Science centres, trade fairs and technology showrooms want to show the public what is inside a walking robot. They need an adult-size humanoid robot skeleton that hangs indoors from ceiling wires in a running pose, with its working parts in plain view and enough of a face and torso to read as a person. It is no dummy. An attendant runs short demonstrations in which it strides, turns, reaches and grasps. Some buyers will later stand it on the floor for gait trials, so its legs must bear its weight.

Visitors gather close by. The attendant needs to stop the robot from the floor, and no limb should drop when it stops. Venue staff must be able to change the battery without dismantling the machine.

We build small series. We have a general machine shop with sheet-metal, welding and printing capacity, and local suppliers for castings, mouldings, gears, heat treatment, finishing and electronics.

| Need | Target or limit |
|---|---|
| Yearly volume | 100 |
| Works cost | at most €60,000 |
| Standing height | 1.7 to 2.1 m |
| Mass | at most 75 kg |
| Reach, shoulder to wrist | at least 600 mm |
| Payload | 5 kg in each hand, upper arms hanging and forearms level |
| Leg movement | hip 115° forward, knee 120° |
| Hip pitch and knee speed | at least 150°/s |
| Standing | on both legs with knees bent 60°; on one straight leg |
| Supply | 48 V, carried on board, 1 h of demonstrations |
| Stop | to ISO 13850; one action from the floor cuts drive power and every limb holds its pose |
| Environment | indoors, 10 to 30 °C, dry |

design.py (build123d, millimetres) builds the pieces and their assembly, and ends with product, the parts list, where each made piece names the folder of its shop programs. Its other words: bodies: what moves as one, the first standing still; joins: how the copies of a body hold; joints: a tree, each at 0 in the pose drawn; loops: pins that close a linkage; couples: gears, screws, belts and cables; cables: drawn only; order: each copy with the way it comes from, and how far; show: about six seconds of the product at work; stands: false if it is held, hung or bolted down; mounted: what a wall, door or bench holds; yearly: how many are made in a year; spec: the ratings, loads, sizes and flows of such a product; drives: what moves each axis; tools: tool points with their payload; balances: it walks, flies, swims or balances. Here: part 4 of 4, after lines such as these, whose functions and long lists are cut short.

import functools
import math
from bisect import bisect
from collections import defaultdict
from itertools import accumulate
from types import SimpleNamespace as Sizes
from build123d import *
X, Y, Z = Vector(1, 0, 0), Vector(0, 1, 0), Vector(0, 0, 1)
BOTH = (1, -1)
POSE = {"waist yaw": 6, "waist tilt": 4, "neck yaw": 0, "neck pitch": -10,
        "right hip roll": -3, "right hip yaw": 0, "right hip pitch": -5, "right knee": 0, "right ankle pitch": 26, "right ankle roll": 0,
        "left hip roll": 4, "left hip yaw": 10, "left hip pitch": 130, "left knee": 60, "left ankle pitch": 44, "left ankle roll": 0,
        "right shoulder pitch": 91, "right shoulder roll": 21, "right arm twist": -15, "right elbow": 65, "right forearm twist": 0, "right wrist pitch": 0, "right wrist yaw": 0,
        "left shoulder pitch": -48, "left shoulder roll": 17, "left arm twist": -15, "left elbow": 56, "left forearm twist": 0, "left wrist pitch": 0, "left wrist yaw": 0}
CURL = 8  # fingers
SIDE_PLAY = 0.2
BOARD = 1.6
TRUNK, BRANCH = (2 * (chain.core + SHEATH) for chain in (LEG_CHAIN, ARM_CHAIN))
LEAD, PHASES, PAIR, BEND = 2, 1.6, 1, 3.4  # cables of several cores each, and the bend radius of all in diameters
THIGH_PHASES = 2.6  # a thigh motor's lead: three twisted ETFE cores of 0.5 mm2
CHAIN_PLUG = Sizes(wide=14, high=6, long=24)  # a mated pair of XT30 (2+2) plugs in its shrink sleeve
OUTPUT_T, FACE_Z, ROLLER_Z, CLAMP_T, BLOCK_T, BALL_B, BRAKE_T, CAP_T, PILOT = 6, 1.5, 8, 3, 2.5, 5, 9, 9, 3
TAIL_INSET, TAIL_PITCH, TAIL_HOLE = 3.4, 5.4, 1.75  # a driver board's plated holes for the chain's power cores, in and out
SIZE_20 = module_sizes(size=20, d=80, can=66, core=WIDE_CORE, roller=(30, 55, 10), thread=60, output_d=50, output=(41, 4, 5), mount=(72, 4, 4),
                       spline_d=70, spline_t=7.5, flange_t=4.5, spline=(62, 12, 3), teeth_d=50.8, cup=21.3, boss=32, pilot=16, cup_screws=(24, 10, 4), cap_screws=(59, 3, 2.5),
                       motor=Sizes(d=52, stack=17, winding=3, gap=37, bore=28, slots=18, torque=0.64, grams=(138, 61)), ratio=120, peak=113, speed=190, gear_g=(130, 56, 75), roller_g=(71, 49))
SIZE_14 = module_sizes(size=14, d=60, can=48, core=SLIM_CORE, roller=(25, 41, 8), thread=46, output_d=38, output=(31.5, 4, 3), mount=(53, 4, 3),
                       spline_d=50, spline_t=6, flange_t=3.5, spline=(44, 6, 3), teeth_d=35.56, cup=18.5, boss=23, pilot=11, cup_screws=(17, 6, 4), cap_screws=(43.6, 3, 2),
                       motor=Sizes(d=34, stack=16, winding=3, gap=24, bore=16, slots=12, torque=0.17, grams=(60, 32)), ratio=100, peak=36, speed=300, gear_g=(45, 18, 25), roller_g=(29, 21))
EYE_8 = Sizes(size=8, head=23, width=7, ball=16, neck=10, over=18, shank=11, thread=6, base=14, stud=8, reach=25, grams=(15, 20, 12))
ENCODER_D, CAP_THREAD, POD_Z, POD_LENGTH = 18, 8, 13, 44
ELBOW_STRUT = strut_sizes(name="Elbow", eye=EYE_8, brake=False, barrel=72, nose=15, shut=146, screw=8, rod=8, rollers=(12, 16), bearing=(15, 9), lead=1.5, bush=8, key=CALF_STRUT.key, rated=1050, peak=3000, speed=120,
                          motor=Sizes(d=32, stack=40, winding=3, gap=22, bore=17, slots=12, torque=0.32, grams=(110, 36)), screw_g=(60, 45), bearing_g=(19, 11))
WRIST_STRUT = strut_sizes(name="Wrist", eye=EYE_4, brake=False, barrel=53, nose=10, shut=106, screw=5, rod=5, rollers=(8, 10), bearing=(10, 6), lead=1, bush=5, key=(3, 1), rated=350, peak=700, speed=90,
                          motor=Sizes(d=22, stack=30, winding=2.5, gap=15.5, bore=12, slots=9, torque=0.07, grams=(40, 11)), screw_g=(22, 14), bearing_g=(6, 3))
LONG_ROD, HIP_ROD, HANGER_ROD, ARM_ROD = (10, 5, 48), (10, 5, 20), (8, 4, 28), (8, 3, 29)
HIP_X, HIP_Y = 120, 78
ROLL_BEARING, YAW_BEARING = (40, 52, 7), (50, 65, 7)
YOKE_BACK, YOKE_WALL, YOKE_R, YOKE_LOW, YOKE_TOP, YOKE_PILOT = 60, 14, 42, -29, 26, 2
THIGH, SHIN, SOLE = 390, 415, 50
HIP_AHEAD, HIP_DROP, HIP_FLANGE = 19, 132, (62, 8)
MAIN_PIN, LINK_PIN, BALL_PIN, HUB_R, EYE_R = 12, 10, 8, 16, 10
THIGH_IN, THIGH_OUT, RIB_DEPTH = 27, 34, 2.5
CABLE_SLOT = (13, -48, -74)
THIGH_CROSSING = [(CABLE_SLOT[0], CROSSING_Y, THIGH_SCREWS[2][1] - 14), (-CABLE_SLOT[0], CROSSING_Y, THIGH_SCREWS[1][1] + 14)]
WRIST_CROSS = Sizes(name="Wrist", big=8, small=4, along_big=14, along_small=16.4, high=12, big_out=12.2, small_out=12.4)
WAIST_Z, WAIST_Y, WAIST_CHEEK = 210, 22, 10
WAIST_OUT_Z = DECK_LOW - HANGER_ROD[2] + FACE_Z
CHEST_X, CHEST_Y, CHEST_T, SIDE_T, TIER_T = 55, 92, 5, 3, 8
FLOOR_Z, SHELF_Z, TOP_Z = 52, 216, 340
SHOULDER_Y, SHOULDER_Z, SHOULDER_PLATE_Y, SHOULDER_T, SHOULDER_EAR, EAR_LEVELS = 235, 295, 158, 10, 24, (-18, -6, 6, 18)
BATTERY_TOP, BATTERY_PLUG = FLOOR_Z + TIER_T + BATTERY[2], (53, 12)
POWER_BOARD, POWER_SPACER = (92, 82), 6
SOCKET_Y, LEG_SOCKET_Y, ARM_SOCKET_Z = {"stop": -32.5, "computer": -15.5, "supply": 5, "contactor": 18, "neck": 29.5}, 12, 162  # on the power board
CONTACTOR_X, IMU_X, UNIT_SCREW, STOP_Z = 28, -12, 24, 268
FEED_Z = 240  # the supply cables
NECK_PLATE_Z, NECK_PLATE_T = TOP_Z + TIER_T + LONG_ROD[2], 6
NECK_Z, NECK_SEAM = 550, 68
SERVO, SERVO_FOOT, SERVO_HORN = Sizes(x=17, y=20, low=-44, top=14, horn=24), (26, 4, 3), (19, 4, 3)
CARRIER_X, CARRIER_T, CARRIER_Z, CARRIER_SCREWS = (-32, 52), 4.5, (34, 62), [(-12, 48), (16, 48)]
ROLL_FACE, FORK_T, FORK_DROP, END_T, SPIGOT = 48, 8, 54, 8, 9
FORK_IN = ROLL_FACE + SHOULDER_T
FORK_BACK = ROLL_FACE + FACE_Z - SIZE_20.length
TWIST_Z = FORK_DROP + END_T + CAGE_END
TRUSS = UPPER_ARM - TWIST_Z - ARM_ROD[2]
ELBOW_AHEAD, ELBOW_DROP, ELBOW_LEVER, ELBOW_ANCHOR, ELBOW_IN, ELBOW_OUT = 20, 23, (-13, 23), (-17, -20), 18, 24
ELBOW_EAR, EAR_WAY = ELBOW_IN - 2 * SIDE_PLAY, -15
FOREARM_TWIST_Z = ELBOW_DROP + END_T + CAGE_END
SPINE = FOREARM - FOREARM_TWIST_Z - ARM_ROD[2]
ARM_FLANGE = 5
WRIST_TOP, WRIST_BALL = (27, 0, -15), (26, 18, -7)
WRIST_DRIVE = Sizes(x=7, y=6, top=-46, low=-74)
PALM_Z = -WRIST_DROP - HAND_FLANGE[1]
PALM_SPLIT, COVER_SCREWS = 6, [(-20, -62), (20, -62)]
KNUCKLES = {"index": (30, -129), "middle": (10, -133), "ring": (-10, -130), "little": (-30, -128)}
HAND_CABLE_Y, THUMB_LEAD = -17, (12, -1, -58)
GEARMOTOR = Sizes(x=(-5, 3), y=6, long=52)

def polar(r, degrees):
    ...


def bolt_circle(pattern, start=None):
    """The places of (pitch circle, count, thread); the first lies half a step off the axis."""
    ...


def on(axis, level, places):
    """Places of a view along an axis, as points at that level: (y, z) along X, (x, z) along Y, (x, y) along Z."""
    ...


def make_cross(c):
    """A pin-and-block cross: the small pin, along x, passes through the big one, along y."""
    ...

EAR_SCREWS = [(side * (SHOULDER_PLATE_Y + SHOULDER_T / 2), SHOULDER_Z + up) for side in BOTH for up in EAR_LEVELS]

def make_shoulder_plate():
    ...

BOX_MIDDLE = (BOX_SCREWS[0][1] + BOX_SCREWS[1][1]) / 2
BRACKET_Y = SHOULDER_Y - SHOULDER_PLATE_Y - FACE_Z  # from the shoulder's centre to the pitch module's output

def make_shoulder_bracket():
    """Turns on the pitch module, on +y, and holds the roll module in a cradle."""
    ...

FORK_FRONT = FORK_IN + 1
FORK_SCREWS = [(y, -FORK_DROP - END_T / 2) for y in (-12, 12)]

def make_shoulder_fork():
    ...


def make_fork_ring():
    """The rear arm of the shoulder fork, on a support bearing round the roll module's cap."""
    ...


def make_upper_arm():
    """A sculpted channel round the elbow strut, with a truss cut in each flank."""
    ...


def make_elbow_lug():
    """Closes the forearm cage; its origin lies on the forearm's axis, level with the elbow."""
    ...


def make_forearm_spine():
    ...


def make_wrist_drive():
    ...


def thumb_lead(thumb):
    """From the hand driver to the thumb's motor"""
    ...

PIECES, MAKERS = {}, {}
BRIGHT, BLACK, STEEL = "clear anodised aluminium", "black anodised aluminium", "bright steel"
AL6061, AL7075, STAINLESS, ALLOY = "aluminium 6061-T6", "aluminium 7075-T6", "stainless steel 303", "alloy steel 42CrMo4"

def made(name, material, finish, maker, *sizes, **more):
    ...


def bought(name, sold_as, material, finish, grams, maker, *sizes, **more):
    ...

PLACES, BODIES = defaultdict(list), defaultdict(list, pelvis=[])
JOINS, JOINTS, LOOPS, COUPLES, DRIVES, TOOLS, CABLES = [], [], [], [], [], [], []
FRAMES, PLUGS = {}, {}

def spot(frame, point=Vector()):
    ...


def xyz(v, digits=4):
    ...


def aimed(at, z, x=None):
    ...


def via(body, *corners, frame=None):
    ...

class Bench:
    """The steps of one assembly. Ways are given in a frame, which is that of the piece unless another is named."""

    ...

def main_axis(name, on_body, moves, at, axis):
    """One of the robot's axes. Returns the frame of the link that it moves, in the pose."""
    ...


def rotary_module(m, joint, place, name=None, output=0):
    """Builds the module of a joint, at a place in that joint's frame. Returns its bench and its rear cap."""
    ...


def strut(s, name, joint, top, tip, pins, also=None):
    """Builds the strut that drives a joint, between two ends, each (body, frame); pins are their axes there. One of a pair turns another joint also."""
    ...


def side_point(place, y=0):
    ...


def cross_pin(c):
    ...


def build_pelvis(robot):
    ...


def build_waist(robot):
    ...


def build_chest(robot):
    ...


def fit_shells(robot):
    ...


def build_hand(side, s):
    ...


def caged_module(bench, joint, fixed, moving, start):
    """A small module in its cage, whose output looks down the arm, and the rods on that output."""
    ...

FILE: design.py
def build_arm(robot, side, s):
    shoulder, fork, upper, elbow, forearm, cross, hand = (f"{side} {link}" for link in ("shoulder", "shoulder fork", "upper arm", "elbow cage", "forearm", "wrist cross", "hand"))
    at_chest, outer, arm = FRAMES["chest"], Y * s, Bench(f"{side} arm")
    at_bracket = main_axis(f"{side} shoulder pitch", "chest", shoulder, Vector(0, s * SHOULDER_Y, SHOULDER_Z), -Y) * Rot(90 + 90 * s, 0, 0)
    at_fork = main_axis(f"{side} shoulder roll", shoulder, fork, Vector(), X * s)
    at_upper = main_axis(f"{side} arm twist", fork, upper, Z * -TWIST_Z, Z * s) * Pos(Z * -ARM_ROD[2])
    at_elbow = main_axis(f"{side} elbow", upper, elbow, Vector(ELBOW_AHEAD, 0, -ARM_ROD[2] - TRUSS), -Y)
    main_axis(f"{side} forearm twist", elbow, forearm, Vector(-ELBOW_AHEAD, 0, -FOREARM_TWIST_Z), Z * s)
    FRAMES[forearm] *= Rot(0, 0, 90 - 90 * s)  # the back of each hand looks outward
    at_spine = FRAMES[forearm] * Pos(Z * -ARM_ROD[2])
    at_cross = main_axis(f"{side} wrist pitch", forearm, cross, Z * (-ARM_ROD[2] - SPINE), -X)
    at_hand = main_axis(f"{side} wrist yaw", cross, hand, Vector(), Y * s)  # each wrist axis has its range alone; the struts' stroke gives both at once 25 degrees

    plate = at_chest * aimed((0, s * SHOULDER_PLATE_Y, SHOULDER_Z), outer, X)
    arm.fit(made("Shoulder plate", AL7075, BRIGHT, make_shoulder_plate), "chest", plate)
    arm.bring(rotary_module(SIZE_20, f"{side} shoulder pitch", aimed(outer * -BRACKET_Y, -outer, -X))[0], plate, -Z, 20)
    arm.screws(4, 14, "chest", plate, on(Z, SHOULDER_T - 4.2, bolt_circle(SIZE_20.mount)), Z)
    arm.fit(made("Shoulder bracket", AL7075, BRIGHT, make_shoulder_bracket), shoulder, at_bracket, -Y)
    arm.screws(5, 20, shoulder, at_bracket, on(Y, BRACKET_Y - 14, bolt_circle(SIZE_20.output)), -Y)
    module, cap = rotary_module(SIZE_20, f"{side} shoulder roll", aimed(X * (ROLL_FACE + FACE_Z), -X, Y))
    arm.bring(module, at_bracket, -X, 90)
    arm.screws(4, 14, shoulder, at_bracket, on(X, FORK_IN - 4.2, bolt_circle(SIZE_20.mount)), X)
    arm.fit(made("Shoulder fork", AL7075, BRIGHT, make_shoulder_fork), fork, at_fork, X, 120)
    arm.screws(5, 20, fork, at_fork, on(X, FORK_FRONT + FORK_T - 3.5, bolt_circle(SIZE_20.output)), X)
    rear = Bench(f"{side} fork ring")
    ring = rear.fit(made("Fork ring", AL7075, BRIGHT, make_fork_ring), fork, at_fork)
    JOINS.append([rear.support(YAW_BEARING, ring, fork, shoulder, at_fork * aimed(X * FORK_BACK, X), Z), cap, "press"])
    arm.bring(rear, at_fork, -X, 15)
    arm.screws(4, 16, fork, at_fork, on(X, FORK_BACK - 1, FORK_SCREWS), -X)
    caged_module(arm, f"{side} arm twist", fork, upper, 45)
    truss = arm.fit(made("Upper arm", AL7075, BRIGHT, make_upper_arm), upper, at_upper, -Z)
    arm.screws(3, 40, upper, at_upper, on(Z, -ARM_FLANGE, bolt_circle(SIZE_14.output, 0)), -Z)
    arm.bushes(BALL_PIN, ELBOW_OUT - ELBOW_IN, upper, truss, at_upper, Vector(ELBOW_AHEAD, 0, -TRUSS), Y, ELBOW_OUT)

    crank, anchor, lever = Bench(f"{side} elbow crank"), side_point(ELBOW_ANCHOR), side_point(ELBOW_LEVER)
    crank.fit(made("Elbow lug", AL7075, BRIGHT, make_elbow_lug), elbow, at_elbow * Pos(X * -ELBOW_AHEAD))
    crank.bring(strut(ELBOW_STRUT, f"{side} elbow", f"{side} elbow", (upper, at_upper * Pos(anchor)), (elbow, at_elbow * Pos(lever)), (Y, Y)), at_upper, Z, 40)
    crank.pin(BALL_PIN, ELBOW_OUT + SIDE_PLAY, elbow, at_elbow, lever, outer)
    arm.bring(crank, at_upper, -Z, 200)
    arm.pin(BALL_PIN, ELBOW_EAR, upper, at_upper, anchor, outer)
    arm.pin(BALL_PIN, ELBOW_OUT + SIDE_PLAY, elbow, at_elbow, Vector(), outer)

    caged_module(arm, f"{side} forearm twist", elbow, forearm, 0)
    c = WRIST_CROSS
    spine = arm.fit(made("Forearm spine", AL7075, BRIGHT, make_forearm_spine), forearm, at_spine, -Z)
    arm.screws(3, 40, forearm, at_spine, on(Z, -ARM_FLANGE, bolt_circle(SIZE_14.output)), -Z)
    arm.fit(bought("Wrist drive", "potted two-axis miniature servo drive 48 V, 3 A, 24 V out, XT30 (2+2) socket", "aluminium", "grey plastic", 10, make_wrist_drive), forearm, at_spine, X, 20, (spine, "glue"))
    arm.bushes(c.big, 5, forearm, spine, at_spine, Z * -SPINE, X, c.big_out)
    arm.fit(made("Wrist cross", ALLOY, "zinc steel", make_cross, c), cross, at_cross * Rot(0, 0, 90), -Z)
    arm.fit(cross_pin(c), cross, at_cross * aimed(X * (c.big_out + SIDE_PLAY), -X, Y), -Z)
    arm.bring(build_hand(side, s), at_hand, -Z, 20)
    arm.pin(c.small, c.small_out + SIDE_PLAY, cross, at_cross, Vector(), -Y)
    for k, name, *axes in ((s, "thumb side", "pitch", "yaw"), (-s, "far side", "yaw", "pitch")):
        top, ball = (Vector(k * p[0], *p[1:]) for p in (WRIST_TOP, WRIST_BALL))
        arm.bring(strut(WRIST_STRUT, f"{side} {name} wrist", f"{side} wrist {axes[0]}", (forearm, at_spine * Pos(top)), (hand, at_hand * Pos(ball)), (X * -k, X * -k), f"{side} wrist {axes[1]}"), at_spine, X * k, 20)
    robot.bring(arm, at_chest, outer, 130)
    for k in BOTH:
        robot.screws(5, 16, "chest", at_chest, on(X, k * (CHEST_X + CHEST_T), [p for p in EAR_SCREWS if p[0] * s > 0]), X * k)
    TOOLS.append({"on": f"Palm {side}-1", "at": xyz(spot(at_hand, Vector(0, -25, -85))), "payload_kg": 5})


SIDES = (("right", -1), ("left", 1))
ROBOT = Bench()
DECK = build_pelvis(ROBOT)
build_waist(ROBOT)
build_chest(ROBOT)
for arm_side in SIDES:
    build_arm(ROBOT, *arm_side)
fit_shells(ROBOT)


# ======== Harness: one chain of hybrid cable runs from drive to drive down each limb
def lay(d, *stretches):
    """A cable through corners, each rounded to the bend radius. It ends at a plug on its way, and the next goes on from there."""
    corners = [corner for stretch in stretches for corner in stretch]
    ways = [(b[1] - a[1]).normalized() for a, b in zip(corners, corners[1:])]
    lengths = [[]]
    for (body, at), (_, to), u, v in zip(corners, corners[1:] + corners[-1:], ways[:1] + ways, ways + ways[-1:]):
        half, r = math.radians(u.get_angle(v)) / 2, BEND * d
        crown = [(at + (v - u).normalized() * (r / math.cos(half) - r), (u + v).normalized())] if half > 0.4 else []
        arc = [(at - u * r * math.tan(half), u), *crown, (at + v * r * math.tan(half), v)] if half > 0.06 else [(at, (u + v).normalized())]
        lengths[-1] += [[body, xyz(p, 2), xyz(way)] for p, way in arc]
        for plug in (place.position for place in PLACES["Chain plug"]):
            if math.isclose((plug - at).length + (to - plug).length, (to - at).length):
                end, start = ([body, xyz(plug + v * way * CHAIN_PLUG.long / 2, 2), xyz(v)] for way in (-1, 1))
                lengths[-1].append(end)
                lengths.append([start])
    CABLES.extend({"d": d, "finish": "black rubber" if d > TRUNK else "grey rubber", "through": through} for through in lengths)


def in_module(name, *corners):
    """Corners (x, y, height over the port) in a module's frame."""
    p = PLUGS[name]
    return via(p.fixed, *corners, frame=p.still * Pos(Z * p.m.cable_z))


def tail_x(name):
    return PLUGS[name].m.core.board / 2 - TAIL_INSET


def by_port(name, x, y=0):
    """From a corner beside a module, through the port in its cap, to where it comes in to the board."""
    return in_module(name, (-x, y, 0), (-tail_x(name), 0, 0))


def by_cap(name, z=18, y=0):
    return in_module(name, (0, y, z), (0, y, 0), (-tail_x(name), y, 0))


def by_tube(name, y=0):
    """From where it leaves a module's board into the hollow shaft."""
    return in_module(name, (tail_x(name), y, 0), (0, y, 0))


def by_strut(name, port, reach):
    p = PLUGS[name]
    return via(p.body, *[(*polar(r, p.s.ports[port]), p.s.cable_z) for r in (reach, p.s.board / 2 - 4)], frame=p.base)


def from_strut(name, port, reach):
    """From where it leaves a thigh strut's board, across the cap and out of a port."""
    p = PLUGS[name]
    return via(p.body, (TAIL_INSET - p.s.board / 2, 0, p.s.cable_z), (0, 0, p.s.cable_z), frame=p.base) + by_strut(name, port, reach)[:1]


def by_pod(name, y, reach, out=0):
    """To a socket in one end of a strut's drive: the end toward the rod if reach is positive."""
    p = PLUGS[name]
    x, z = -p.s.d / 2 - 3.6, p.s.barrel_z + POD_Z + POD_LENGTH * (reach > 0)
    return via(p.body, (x - out, y, z + reach), (x, y, z), frame=p.base)


def over_axis(before, after, centre, reach=24):
    """A loop across the end of a hinge's pin, which keeps its length through the whole range."""
    (body, a), (following, b), at = before[-1], after[0], centre[0][1]
    way = ((at - a).normalized() + (b - at).normalized()).normalized() * reach
    return before + [(body, at - way), (body, at), (following, at + way)] + after


def wire_leg(side, s):
    tilt, roll, yaw, knee, pitch = (f"{side} {name}" for name in ("waist tilt", "hip roll", "hip yaw", "knee", "hip pitch"))
    yoke, hip, thigh, shin = (f"{side} {link}" for link in ("hip yoke", "hip", "thigh", "shin"))
    y, beside, (x, top, low), out = s * (TRUNK / 2 + 0.1), SIZE_20.d / 2 + 6, CABLE_SLOT, THIGH_OUT + 7
    lay(TRUNK, via("chest", (BOARD_X, s * LEG_SOCKET_Y, BOARD_LOW), (BOARD_X, s * LEG_SOCKET_Y, 44), (44, y, 0), (0, y, 0)), by_tube(tilt)[::-1])
    down = by_port(tilt, beside)[::-1] + via("waist", (0, y, WAIST_Z - beside), (0, y, WAIST_OUT_Z))
    ROBOT.plug(down[1:3], Z, -Z, 10)
    level = WAIST_OUT_Z - SIZE_20.cable_z
    back = via("pelvis", (-beside, s * 10, -16), (-100, s * 24, -14)) + by_port(roll, HIP_Y - 26)
    if s < 0:
        lay(TRUNK, down, by_tube("waist yaw", -y)[::-1])
        ROBOT.plug(back[1:3], Y, -Z, 60)
        lay(TRUNK, by_port("waist yaw", beside)[::-1], back)
    else:
        lay(TRUNK, down, via("pelvis", (0, y, level - 14), (-beside, 10, level - 14)), back)
    by_yoke = via(yoke, (-36, 0, 0), (-36, -s * beside, 0), (0, -s * beside, 60))
    ROBOT.plug(by_yoke[1:], Y, Y * -s, 10)
    lay(TRUNK, by_tube(roll), by_yoke, by_port(yaw, beside))
    bracket = via(hip, (0, 0, YOKE_TOP - FACE_Z), (0, 0, 48 - HIP_DROP), (0, out, 48 - HIP_DROP))
    lay(TRUNK, by_tube(yaw), over_axis(bracket, via(thigh, (x, out, top + 2), (x, 22.5, low - 4)), via(thigh, (0, out, 0))), by_strut(knee, 0, 38))
    lay(TRUNK, from_strut(knee, 1, 38), via(thigh, *THIGH_CROSSING), by_strut(pitch, 1, 38))
    near, far = (f"{side} {name} calf" for name in ("outer", "inner")[::s])
    slot = via(thigh, (-x, 22.5, 4 - THIGH - low), (-x, out, -2 - THIGH - top))
    lay(TRUNK, from_strut(pitch, 0, 38), over_axis(slot, via(shin, (0, out, -46)), via(shin, (0, out, 0))), by_pod(near, -7, -36))
    lay(TRUNK, by_pod(near, 0, 26, 8)[::-1], by_pod(far, 0, 26, 8))


def wire_arm(side, s):
    pitch, roll, twist, elbow, turning = (f"{side} {name}" for name in ("shoulder pitch", "shoulder roll", "arm twist", "elbow", "forearm twist"))
    shoulder, fork, upper, cage, forearm, hand = (f"{side} {link}" for link in ("shoulder", "shoulder fork", "upper arm", "elbow cage", "forearm", "hand"))
    beside, behind_cap, front, out = -s * (SIZE_20.d / 2 + 4), ROLL_FACE + FACE_Z - SIZE_20.cable_z - 22, FORK_FRONT + FORK_T + 4, ELBOW_OUT + 8
    lay(BRANCH, via("chest", (BOARD_X, s * 42, ARM_SOCKET_Z), (BOARD_X, s * 56, ARM_SOCKET_Z)), by_port(pitch, BOARD_X))
    by_roll, over_base = via(shoulder, (0, beside, 0), (behind_cap, beside, 0)), 6 - FORK_DROP
    ROBOT.plug(by_roll, Y, Z, 50)
    lay(BRANCH, by_tube(pitch), by_roll, by_cap(roll, 22))
    ROBOT.plug(via(fork, (ROLL_FACE, 0, over_base), (0, 0, over_base)), Z, Y * s, 50)
    lay(BRANCH, by_tube(roll), via(fork, (front, 0, 0), (front, 0, over_base)), by_cap(twist, TWIST_Z - SIZE_14.cable_z + over_base))
    truss, spine = (FRAMES[link] * Pos(Z * -ARM_ROD[2]) for link in (upper, forearm))
    lay(BRANCH, by_tube(twist), via(upper, (0, 0, -14), frame=truss), by_pod(elbow, 7, -30, 2))
    window = via(upper, (10, 7, -121), (10, out + 1, -121), (ELBOW_AHEAD - 4, out, 38 - TRUSS), frame=truss)
    ear = via(cage, (-ELBOW_AHEAD - 8, out, EAR_WAY), (-ELBOW_AHEAD, 0, EAR_WAY))
    lay(BRANCH, by_pod(elbow, 7, 1)[1:], over_axis(window, ear, via(cage, (0, out, 0)), 10), by_cap(turning)[1:])
    lay(BRANCH, by_tube(turning), via(forearm, (0, 0, 0), (0, 0, WRIST_DRIVE.top), frame=spine))
    for k, name in ((s, "thumb side"), (-s, "far side")):
        lead = via(forearm, (k * 3, k * 3, WRIST_DRIVE.low), (k * 9, k * 5, WRIST_DRIVE.low - 12), (k * 14, k * 21, WRIST_DRIVE.low - 10), frame=spine)
        lay(LEAD, lead, by_strut(f"{side} {name} wrist", 0, 21))
    loop = via(forearm, (0, -2, WRIST_DRIVE.low), (s * 7, -s * 2, WRIST_DRIVE.low - 14), (s * 7, -18, 26 - SPINE), (0, -36, 2 - SPINE), frame=spine)
    lay(LEAD, loop, via(hand, (0, HAND_CABLE_Y - 8, PALM_Z + 12), (0, HAND_CABLE_Y + 15, PALM_Z - 23)))
    for x, z in KNUCKLES.values():
        over = PALM_SPLIT + 1.7
        lay(PAIR, via(hand, (x / 3, 3, -60), (x / 3, over, -68), (x, over, z + 42), (x, GEARMOTOR.y + 0.3, z + 34)))
    start, end = thumb_lead(s)
    lay(PAIR, via(hand, start, end - (end - start).normalized() * 4.5))


def wire_chest():
    rear, neck, y = -BOARD_X, "neck yaw", LEAD / 2 + 0.1
    plug = {name: (BOARD_X, across, BOARD_HIGH) for name, across in SOCKET_Y.items()}
    lay(7, via("chest", (0, BATTERY_PLUG[0], BATTERY_TOP + BATTERY_PLUG[1]), (0, BATTERY_PLUG[0], FEED_Z), (CONTACTOR_X - 9, 14, FEED_Z)))
    lay(7, via("chest", (CONTACTOR_X + 17, 0, FEED_Z), (BOARD_X, 0, FEED_Z), plug["supply"]))
    lay(LEAD, via("chest", (CONTACTOR_X + 15, 8, FEED_Z), (BOARD_X, 8, FEED_Z), plug["contactor"]))
    lay(BRANCH, via("chest", plug["computer"], (BOARD_X, -13, FEED_Z), (50, -13, FEED_Z), (CONTACTOR_X, -24, FEED_Z), (-45, -13, FEED_Z), (rear, -13, FEED_Z), (rear, -13, 200)))
    for k in BOTH:
        lay(PHASES, via("chest", (BOARD_X, SOCKET_Y["stop"] + k, BOARD_HIGH), (BOARD_X, k - 6, STOP_Z), (26 - CHEST_X - CHEST_T, k - 6, STOP_Z)))
    lay(LEAD, via("chest", (IMU_X - 12, 0, SHELF_Z + TIER_T + 10), (-45, 0, FEED_Z), (rear, 0, FEED_Z), (rear, 0, 200)))
    lay(LEAD, via("chest", plug["neck"], (BOARD_X, 6, STOP_Z), (0, -y, STOP_Z)), by_cap(neck, y=y)[1:])
    hole, side = NECK_Z + SERVO.low - 22, SERVO.y + 8
    lay(LEAD, by_tube(neck, y), via("neck", (y, 0, hole - 30), (y, 0, hole), (y, side, hole), (5, side, NECK_Z - 30), (5, SERVO.y, NECK_Z - 30)))
    rise = via("chest", (rear, 10, 200), (rear, 10, FEED_Z), (-30, 10, FEED_Z), (0, y, FEED_Z + 4), (0, y, NECK_PLATE_Z)) + via("neck", (-y, 0, hole), (-y, side, hole), (-6, side, NECK_Z - 34))
    lay(LEAD, over_axis(rise, via("head", (20, side, 54), (CARRIER_X[1], side, 54)), via("head", (0, side, 0)), 14))


def wire_module(p):
    """The motor's lead, with phases and Hall wires, and the brake's pair, each up to its pads under the board."""
    m, c = p.m, p.m.core
    lay(LEAD, via(p.fixed, (0, c.leads, m.shield_z - 2), (0, c.leads, m.board_z), frame=p.still))
    lay(PAIR, via(p.fixed, (0, -(c.brake + PAIR) / 2, m.brake_z + 5), (0, 4 - c.board / 2, m.board_z), frame=p.still))


def wire_strut(name, p):
    """The phases leave through the barrel's wall, into the drive that lies on it or round to the cap."""
    s = p.s
    at = lambda r, z: (*polar(r, s.ports[-1]), z)
    winding, out = at(s.motor.d / 2 - 1.5, s.leads_z), s.cap_d / 2 + (5 if s.brake else 4)
    if s.eye is EYE_8:
        lay(PHASES, via(p.body, winding, at(s.d / 2 - 0.6, s.leads_z), frame=p.base))
        lay(LEAD, by_pod(name, 0, -1)[1:], by_strut(name, 0, 26))
    else:
        lay(THIGH_PHASES if s.brake else PHASES, via(p.body, winding, at(out, s.leads_z), at(out, s.cable_z), at(s.board / 2 - 4, s.cable_z), frame=p.base))


BOARD_X = CHEST_X + CHEST_T + POWER_SPACER + BOARD + 4
BOARD_LOW, BOARD_HIGH = (BOX_MIDDLE - way * (POWER_BOARD[1] / 2 - 4) for way in BOTH)
for limb_side in SIDES:
    wire_leg(*limb_side)
    wire_arm(*limb_side)
wire_chest()
for drive_name, drive in PLUGS.items():
    if hasattr(drive, "m"):
        wire_module(drive)
    else:
        wire_strut(drive_name, drive)


def hold_the_rest():
    carrier = {j["moves"]: j for j in JOINTS}
    chain = lambda body: {carrier[body]["name"]} | chain(carrier[body]["on"]) if body in carrier else set()
    rings, geared = [chain(a) ^ chain(b) for a, b in (loop["between"] for loop in LOOPS)], {c["follows"] for c in COUPLES}
    for joint in [j for j in JOINTS if "range" in j]:
        tied = {joint["name"]}
        for ring in rings:
            tied |= ring if ring & tied else set()
        held = [j for j in JOINTS if j is not joint and ("range" in j or j["name"] not in tied | geared)]
        joint["after"] = {j["name"] + way: 0 for j in held for way in ((".tilt", ".lean", ".turn") if j["type"] == "ball" else ("",))}


hold_the_rest()


def stance(seconds, grip, **angles):
    moved = {name: angles.get(name.replace(" ", "_"), posed) - posed for name, posed in POSE.items()}
    return {"move": moved | {f"{side} {digit}": grip - CURL for side, _ in SIDES for digit in KNUCKLES}, "seconds": seconds}


SHOW = [stance(2.5, 30, right_hip_pitch=30, right_knee=120, right_ankle_pitch=10, left_hip_pitch=85, left_knee=115, left_ankle_pitch=-10, waist_yaw=0,
               right_shoulder_pitch=20, right_elbow=90, left_shoulder_pitch=20, left_elbow=90),
        stance(3.5, 70, right_hip_pitch=115, right_knee=100, right_ankle_pitch=-5, right_ankle_roll=8, right_hip_roll=8, right_hip_yaw=12,
               left_hip_pitch=5, left_knee=75, left_ankle_pitch=10, left_ankle_roll=-8, left_hip_roll=10, left_hip_yaw=0, waist_yaw=-14, waist_tilt=-6, neck_yaw=35, neck_pitch=-20,
               right_shoulder_pitch=-40, right_shoulder_roll=30, right_arm_twist=0, right_elbow=60, right_forearm_twist=30, right_wrist_pitch=15, right_wrist_yaw=10,
               left_shoulder_pitch=100, left_shoulder_roll=30, left_arm_twist=10, left_elbow=25, left_forearm_twist=-60, left_wrist_pitch=20, left_wrist_yaw=-15)]
def copies(piece):
    part = MAKERS[piece]()
    return [place * part for place in PLACES[piece]]


if __name__ == "__main__":
    assembly = Compound(children=[
        *copies("Pelvis deck"),  # Pelvis deck
        *copies("Support bearing 50 outer ring"),  # Support bearing 50 outer ring
        *copies("Support bearing 50 inner ring"),  # Support bearing 50 inner ring
        *copies("Pelvis rear plate"),  # Pelvis rear plate
        *copies("Cap screw 5x20"),  # Cap screw 5x20
        *copies("Gear housing 25"),  # Gear housing 25
        *copies("Crossed roller bearing 40 outer ring"),  # Crossed roller bearing 40 outer ring
        *copies("Crossed roller bearing 40 inner ring"),  # Crossed roller bearing 40 inner ring
        *copies("Clamp ring 25"),  # Clamp ring 25
        *copies("Output seal 25"),  # Output seal 25
        *copies("Output flange 25"),  # Output flange 25
        *copies("Bearing clamp plate 25"),  # Bearing clamp plate 25
        *copies("Flexspline 25"),  # Flexspline 25
        *copies("Flexspline clamp block 25"),  # Flexspline clamp block 25
        *copies("Circular spline 25"),  # Circular spline 25
        *copies("Encoder tube 25"),  # Encoder tube 25
        *copies("Rotor shaft 25"),  # Rotor shaft 25
        *copies("Motor 60 rotor"),  # Motor 60 rotor
        *copies("Motor housing 25"),  # Motor housing 25
        *copies("Bearing 6802 outer ring"),  # Bearing 6802 outer ring
        *copies("Bearing 6802 inner ring"),  # Bearing 6802 inner ring
        *copies("Motor 60 stator"),  # Motor 60 stator
        *copies("Wave generator 25"),  # Wave generator 25
        *copies("Cap screw 4x20"),  # Cap screw 4x20
        *copies("End shield 25"),  # End shield 25
        *copies("Brake 36 body"),  # Brake 36 body
        *copies("Brake 36 disc"),  # Brake 36 disc
        *copies("Encoder magnet 17x10"),  # Encoder magnet 17x10
        *copies("Board dowel"),  # Board dowel
        *copies("Driver board 48"),  # Driver board 48
        *copies("Rear cap 25"),  # Rear cap 25
        *copies("Cap screw 2.5x20"),  # Cap screw 2.5x20
        *copies("Spacer rod 10x48"),  # Spacer rod 10x48
        *copies("Roll spool"),  # Roll spool
        *copies("Cap screw 5x60"),  # Cap screw 5x60
        *copies("Cap screw 5x70"),  # Cap screw 5x70
        *copies("Spacer rod 8x28"),  # Spacer rod 8x28
        *copies("Gear housing 20"),  # Gear housing 20
        *copies("Crossed roller bearing 30 outer ring"),  # Crossed roller bearing 30 outer ring
        *copies("Crossed roller bearing 30 inner ring"),  # Crossed roller bearing 30 inner ring
        *copies("Clamp ring 20"),  # Clamp ring 20
        *copies("Output seal 20"),  # Output seal 20
        *copies("Output flange 20"),  # Output flange 20
        *copies("Bearing clamp plate 20"),  # Bearing clamp plate 20
        *copies("Flexspline 20"),  # Flexspline 20
        *copies("Flexspline clamp block 20"),  # Flexspline clamp block 20
        *copies("Cap screw 4x16"),  # Cap screw 4x16
        *copies("Circular spline 20"),  # Circular spline 20
        *copies("Encoder tube 20"),  # Encoder tube 20
        *copies("Rotor shaft 20"),  # Rotor shaft 20
        *copies("Motor 52 rotor"),  # Motor 52 rotor
        *copies("Motor housing 20"),  # Motor housing 20
        *copies("Motor 52 stator"),  # Motor 52 stator
        *copies("Wave generator 20"),  # Wave generator 20
        *copies("Cap screw 3x16"),  # Cap screw 3x16
        *copies("End shield 20"),  # End shield 20
        *copies("Rear cap 20"),  # Rear cap 20
        *copies("Cap screw 4x50"),  # Cap screw 4x50
        *copies("Yaw sleeve"),  # Yaw sleeve
        *copies("Pelvis front plate"),  # Pelvis front plate
        *copies("Cap screw 5x16"),  # Cap screw 5x16
        *copies("Pelvis rail"),  # Pelvis rail
        *copies("Button screw 4x12"),  # Button screw 4x12
        *copies("Support bearing 40 outer ring"),  # Support bearing 40 outer ring
        *copies("Support bearing 40 inner ring"),  # Support bearing 40 inner ring
        *copies("Hip yoke"),  # Hip yoke
        *copies("Cap screw 4x60"),  # Cap screw 4x60
        *copies("Spacer rod 10x20"),  # Spacer rod 10x20
        *copies("Chain plug"),  # Chain plug
        *copies("Thigh half tapped"),  # Thigh half tapped
        *copies("Bush 12x6"),  # Bush 12x6
        *copies("Thigh half drilled"),  # Thigh half drilled
        *copies("Rocker"),  # Rocker
        *copies("Bush 10x12"),  # Bush 10x12
        *copies("Coupler"),  # Coupler
        *copies("Bush 10x6"),  # Bush 10x6
        *copies("Pin 10x68"),  # Pin 10x68
        *copies("Circlip 10"),  # Circlip 10
        *copies("Thigh roller nut"),  # Thigh roller nut
        *copies("Thigh roller screw"),  # Thigh roller screw
        *copies("Thigh motor rotor"),  # Thigh motor rotor
        *copies("Thigh barrel"),  # Thigh barrel
        *copies("Thigh motor stator"),  # Thigh motor stator
        *copies("Angular bearing 20 outer ring"),  # Angular bearing 20 outer ring
        *copies("Angular bearing 20 inner ring"),  # Angular bearing 20 inner ring
        *copies("Nut plug 16"),  # Nut plug 16
        *copies("Strut cap 46"),  # Strut cap 46
        *copies("Driver board 36"),  # Driver board 36
        *copies("Thigh strut nose"),  # Thigh strut nose
        *copies("Bush 12x10"),  # Bush 12x10
        *copies("Guide key 12"),  # Guide key 12
        *copies("Rod end 10 male"),  # Rod end 10 male
        *copies("Rod end 10 male ball"),  # Rod end 10 male ball
        *copies("Rod end 10 female"),  # Rod end 10 female
        *copies("Rod end 10 female ball"),  # Rod end 10 female ball
        *copies("Pin 10x39"),  # Pin 10x39
        *copies("Shin"),  # Shin
        *copies("Bush 14x8"),  # Bush 14x8
        *copies("Pin 12x68"),  # Pin 12x68
        *copies("Circlip 12"),  # Circlip 12
        *copies("Pin 10x54"),  # Pin 10x54
        *copies("Ankle cross"),  # Ankle cross
        *copies("Ankle pin"),  # Ankle pin
        *copies("Foot"),  # Foot
        *copies("Bush 8x8"),  # Bush 8x8
        *copies("Heel pad"),  # Heel pad
        *copies("Toe pad"),  # Toe pad
        *copies("Pin 8x46"),  # Pin 8x46
        *copies("Circlip 8"),  # Circlip 8
        *copies("Calf roller nut"),  # Calf roller nut
        *copies("Calf roller screw"),  # Calf roller screw
        *copies("Calf motor rotor"),  # Calf motor rotor
        *copies("Calf barrel"),  # Calf barrel
        *copies("Calf motor stator"),  # Calf motor stator
        *copies("Angular bearing 15 outer ring"),  # Angular bearing 15 outer ring
        *copies("Angular bearing 15 inner ring"),  # Angular bearing 15 inner ring
        *copies("Nut plug 12"),  # Nut plug 12
        *copies("Strut cap 36"),  # Strut cap 36
        *copies("Encoder board"),  # Encoder board
        *copies("Encoder magnet 6"),  # Encoder magnet 6
        *copies("Calf strut nose"),  # Calf strut nose
        *copies("Bush 10x10"),  # Bush 10x10
        *copies("Guide key 10"),  # Guide key 10
        *copies("Strut drive"),  # Strut drive
        *copies("Rod end 8 male"),  # Rod end 8 male
        *copies("Rod end 8 male ball"),  # Rod end 8 male ball
        *copies("Rod end 8 female"),  # Rod end 8 female
        *copies("Rod end 8 female ball"),  # Rod end 8 female ball
        *copies("Pin 8x72"),  # Pin 8x72
        *copies("Hip bracket"),  # Hip bracket
        *copies("Cap screw 5x90"),  # Cap screw 5x90
        *copies("Waist disc"),  # Waist disc

        *copies("Waist base"),  # Waist base
        *copies("Waist cheek"),  # Waist cheek
        *copies("Cap screw 4x14"),  # Cap screw 4x14
        *copies("Chest tongue"),  # Chest tongue
        *copies("Cap screw 6x20"),  # Cap screw 6x20
        *copies("Chest floor"),  # Chest floor
        *copies("Cap screw 5x12"),  # Cap screw 5x12
        *copies("Battery"),  # Battery
        *copies("Chest shelf"),  # Chest shelf
        *copies("Contactor"),  # Contactor
        *copies("Cap screw 4x10"),  # Cap screw 4x10
        *copies("Inertial unit"),  # Inertial unit
        *copies("Chest plate"),  # Chest plate
        *copies("Liner post"),  # Liner post
        *copies("Button screw 5x12"),  # Button screw 5x12
        *copies("Computer"),  # Computer
        *copies("Cap screw 3x8"),  # Cap screw 3x8
        *copies("Stop button"),  # Stop button
        *copies("Stop button nut"),  # Stop button nut
        *copies("Neck plate"),  # Neck plate
        *copies("Gear housing 14"),  # Gear housing 14
        *copies("Crossed roller bearing 25 outer ring"),  # Crossed roller bearing 25 outer ring
        *copies("Crossed roller bearing 25 inner ring"),  # Crossed roller bearing 25 inner ring
        *copies("Clamp ring 14"),  # Clamp ring 14
        *copies("Output seal 14"),  # Output seal 14
        *copies("Output flange 14"),  # Output flange 14
        *copies("Bearing clamp plate 14"),  # Bearing clamp plate 14
        *copies("Flexspline 14"),  # Flexspline 14
        *copies("Flexspline clamp block 14"),  # Flexspline clamp block 14
        *copies("Circular spline 14"),  # Circular spline 14
        *copies("Encoder tube 14"),  # Encoder tube 14
        *copies("Rotor shaft 14"),  # Rotor shaft 14
        *copies("Motor 34 rotor"),  # Motor 34 rotor
        *copies("Motor housing 14"),  # Motor housing 14
        *copies("Bearing 6800 outer ring"),  # Bearing 6800 outer ring
        *copies("Bearing 6800 inner ring"),  # Bearing 6800 inner ring
        *copies("Motor 34 stator"),  # Motor 34 stator
        *copies("Wave generator 14"),  # Wave generator 14
        *copies("End shield 14"),  # End shield 14
        *copies("Brake 26 body"),  # Brake 26 body
        *copies("Brake 26 disc"),  # Brake 26 disc
        *copies("Encoder magnet 11x6"),  # Encoder magnet 11x6
        *copies("Rear cap 14"),  # Rear cap 14
        *copies("Cap screw 2x25"),  # Cap screw 2x25
        *copies("Cap screw 3x10"),  # Cap screw 3x10
        *copies("Neck post"),  # Neck post
        *copies("Neck servo case"),  # Neck servo case
        *copies("Neck servo horn"),  # Neck servo horn
        *copies("Collar"),  # Collar
        *copies("Tapping screw 2.9x13"),  # Tapping screw 2.9x13
        *copies("Head carrier"),  # Head carrier
        *copies("Depth camera"),  # Depth camera
        *copies("Skull"),  # Skull
        *copies("Head band"),  # Head band
        *copies("Visor"),  # Visor
        *copies("Tapping screw 2.9x9.5"),  # Tapping screw 2.9x9.5
        *copies("Chest top"),  # Chest top
        *copies("Cap screw 4x12"),  # Cap screw 4x12
        *copies("Board spacer"),  # Board spacer
        *copies("Power board"),  # Power board
        *copies("Cap screw 3x12"),  # Cap screw 3x12
        *copies("Chest side"),  # Chest side
        *copies("Button screw 4x10"),  # Button screw 4x10
        *copies("Shoulder plate"),  # Shoulder plate
        *copies("Shoulder bracket"),  # Shoulder bracket
        *copies("Shoulder fork"),  # Shoulder fork
        *copies("Fork ring"),  # Fork ring
        *copies("Cage"),  # Cage
        *copies("Spacer rod 8x29"),  # Spacer rod 8x29
        *copies("Upper arm"),  # Upper arm
        *copies("Cap screw 3x40"),  # Cap screw 3x40
        *copies("Bush 8x6"),  # Bush 8x6
        *copies("Elbow lug"),  # Elbow lug
        *copies("Elbow roller nut"),  # Elbow roller nut
        *copies("Elbow roller screw"),  # Elbow roller screw
        *copies("Elbow motor rotor"),  # Elbow motor rotor
        *copies("Elbow barrel"),  # Elbow barrel
        *copies("Elbow motor stator"),  # Elbow motor stator
        *copies("Elbow strut nose"),  # Elbow strut nose
        *copies("Guide key 8"),  # Guide key 8
        *copies("Pin 8x48"),  # Pin 8x48
        *copies("Pin 8x35"),  # Pin 8x35
        *copies("Forearm spine"),  # Forearm spine
        *copies("Wrist drive"),  # Wrist drive
        *copies("Bush 8x5"),  # Bush 8x5
        *copies("Wrist cross"),  # Wrist cross
        *copies("Wrist pin"),  # Wrist pin
        *copies("Palm right"),  # Palm right
        *copies("Hand driver"),  # Hand driver
        *copies("Finger gearmotor case"),  # Finger gearmotor case
        *copies("Finger gearmotor wheel"),  # Finger gearmotor wheel
        *copies("Finger link"),  # Finger link
        *copies("Fingertip"),  # Fingertip
        *copies("Finger crank pin"),  # Finger crank pin
        *copies("Phalanx"),  # Phalanx
        *copies("Finger key"),  # Finger key
        *copies("Finger pin"),  # Finger pin
        *copies("Finger cap"),  # Finger cap
        *copies("Hand back"),  # Hand back
        *copies("Hand flange"),  # Hand flange
        *copies("Bush 4x4"),  # Bush 4x4
        *copies("Pin 4x25"),  # Pin 4x25
        *copies("Circlip 4"),  # Circlip 4
        *copies("Wrist roller nut"),  # Wrist roller nut
        *copies("Wrist roller screw"),  # Wrist roller screw
        *copies("Wrist motor rotor"),  # Wrist motor rotor
        *copies("Wrist barrel"),  # Wrist barrel
        *copies("Wrist motor stator"),  # Wrist motor stator
        *copies("Angular bearing 10 outer ring"),  # Angular bearing 10 outer ring
        *copies("Angular bearing 10 inner ring"),  # Angular bearing 10 inner ring
        *copies("Nut plug 8"),  # Nut plug 8
        *copies("Strut cap 26"),  # Strut cap 26
        *copies("Wrist strut nose"),  # Wrist strut nose
        *copies("Bush 5x5"),  # Bush 5x5
        *copies("Guide key 5"),  # Guide key 5
        *copies("Rod end 4 male"),  # Rod end 4 male
        *copies("Rod end 4 male ball"),  # Rod end 4 male ball
        *copies("Rod end 4 female"),  # Rod end 4 female
        *copies("Rod end 4 female ball"),  # Rod end 4 female ball
        *copies("Palm left"),  # Palm left
        *copies("Lattice liner right"),  # Lattice liner right
        *copies("Lattice liner left"),  # Lattice liner left
        *copies("Chest shell post"),  # Chest shell post
        *copies("Chest shell"),  # Chest shell
        *copies("Chest hatch"),  # Chest hatch
        *copies("Chest shell lower rib"),  # Chest shell lower rib
        *copies("Chest shell upper rib"),  # Chest shell upper rib
        *copies("Chest flank panel right"),  # Chest flank panel right
        *copies("Chest flank panel left"),  # Chest flank panel left
        *copies("Tapping screw 2.9x6.5"),  # Tapping screw 2.9x6.5
        *copies("Back shell post"),  # Back shell post
        *copies("Back shell"),  # Back shell
        *copies("Back shell lower rib"),  # Back shell lower rib
        *copies("Back shell upper rib"),  # Back shell upper rib
        *copies("Back flank panel right"),  # Back flank panel right
        *copies("Back flank panel left"),  # Back flank panel left
    ])

product = {
    "name": "Full-size skeleton humanoid robot",
    "yearly": 100,
    "pieces": PIECES,
    "bodies": dict(BODIES),
    "joins": JOINS,
    "joints": JOINTS,
    "loops": LOOPS,
    "couples": COUPLES,
    "drives": DRIVES,
    "tools": TOOLS,
    "balances": True,
    # Rails: 48 V from the 15 Ah battery (60 A peak) through the contactor to the power board, which fuses each leg at 12 A, each arm at 7 A and the neck at 2 A.
    #   48 V, 3 A from before the contactor feeds the stop loop and the board's converter: 24 V, 3.5 A for computer and neck servo. 5 V, 1 A comes from the computer.
    #   Each driver board makes 12 V, 0.6 A and 3.3 V, 0.15 A; each wrist drive 24 V, 1 A for its hand, whose driver makes 12 V, 1 A.
    #   A leg's cable has 1 mm2 a pole (15 A) down to the last calf drive, an arm's 0.5 mm2 (9 A). Its cores are soldered through each driver board, in and out,
    #   and it parts at an XT30 plug (15 A, 30 A peak) between each two drives and at the power board.
    #   Peak torque is had at low speed; the controller keeps each chain's mean current under its fuse.
    # Stop: the button and the computer's radio stop relay lie in series with the contactor's coil; the drives lose power, the brakes fall in, the computer stays on.
    #   The neck servo gets its 24 V, by a core of its own in the neck's cable, through a switch on the power board that conducts only while the coil is fed.
    #   Calf, elbow and wrist struts and the neck servo have no brake, and go limp.
    # Modules (16): motor (to 7 A, 16 A peak), its Hall elements for the rotor's angle, brake and output encoder go to the driver board in the cap (7 A or 9 A, 25 A peak).
    # Thigh struts (4): motor (9 A, 24 A peak), brake and encoder go to the driver board in the cap. Calf and elbow struts (6): motor and encoder board go by a lead
    #   to the drive on the barrel (5 A, 15 A peak). Wrist struts (4): by a lead each to the wrist drive (3 A). Finger motors (10): by a pair each to the hand driver.
    # Chains (48 V, ground and CAN FD): waist tilt, waist yaw (right chain), hip roll, hip yaw, knee, hip pitch, calves; shoulder pitch, roll, twist, elbow,
    #   forearm twist, wrist, hand; neck yaw, neck servo. Camera and inertial unit each have a lead to the computer. There is no fan.
    "cables": CABLES,
    "order": ROBOT.steps,
    "show": SHOW,
    "stands": False,
    "mounted": [DECK],
    "spec": {"grams": 65000, "volts": 48},
}
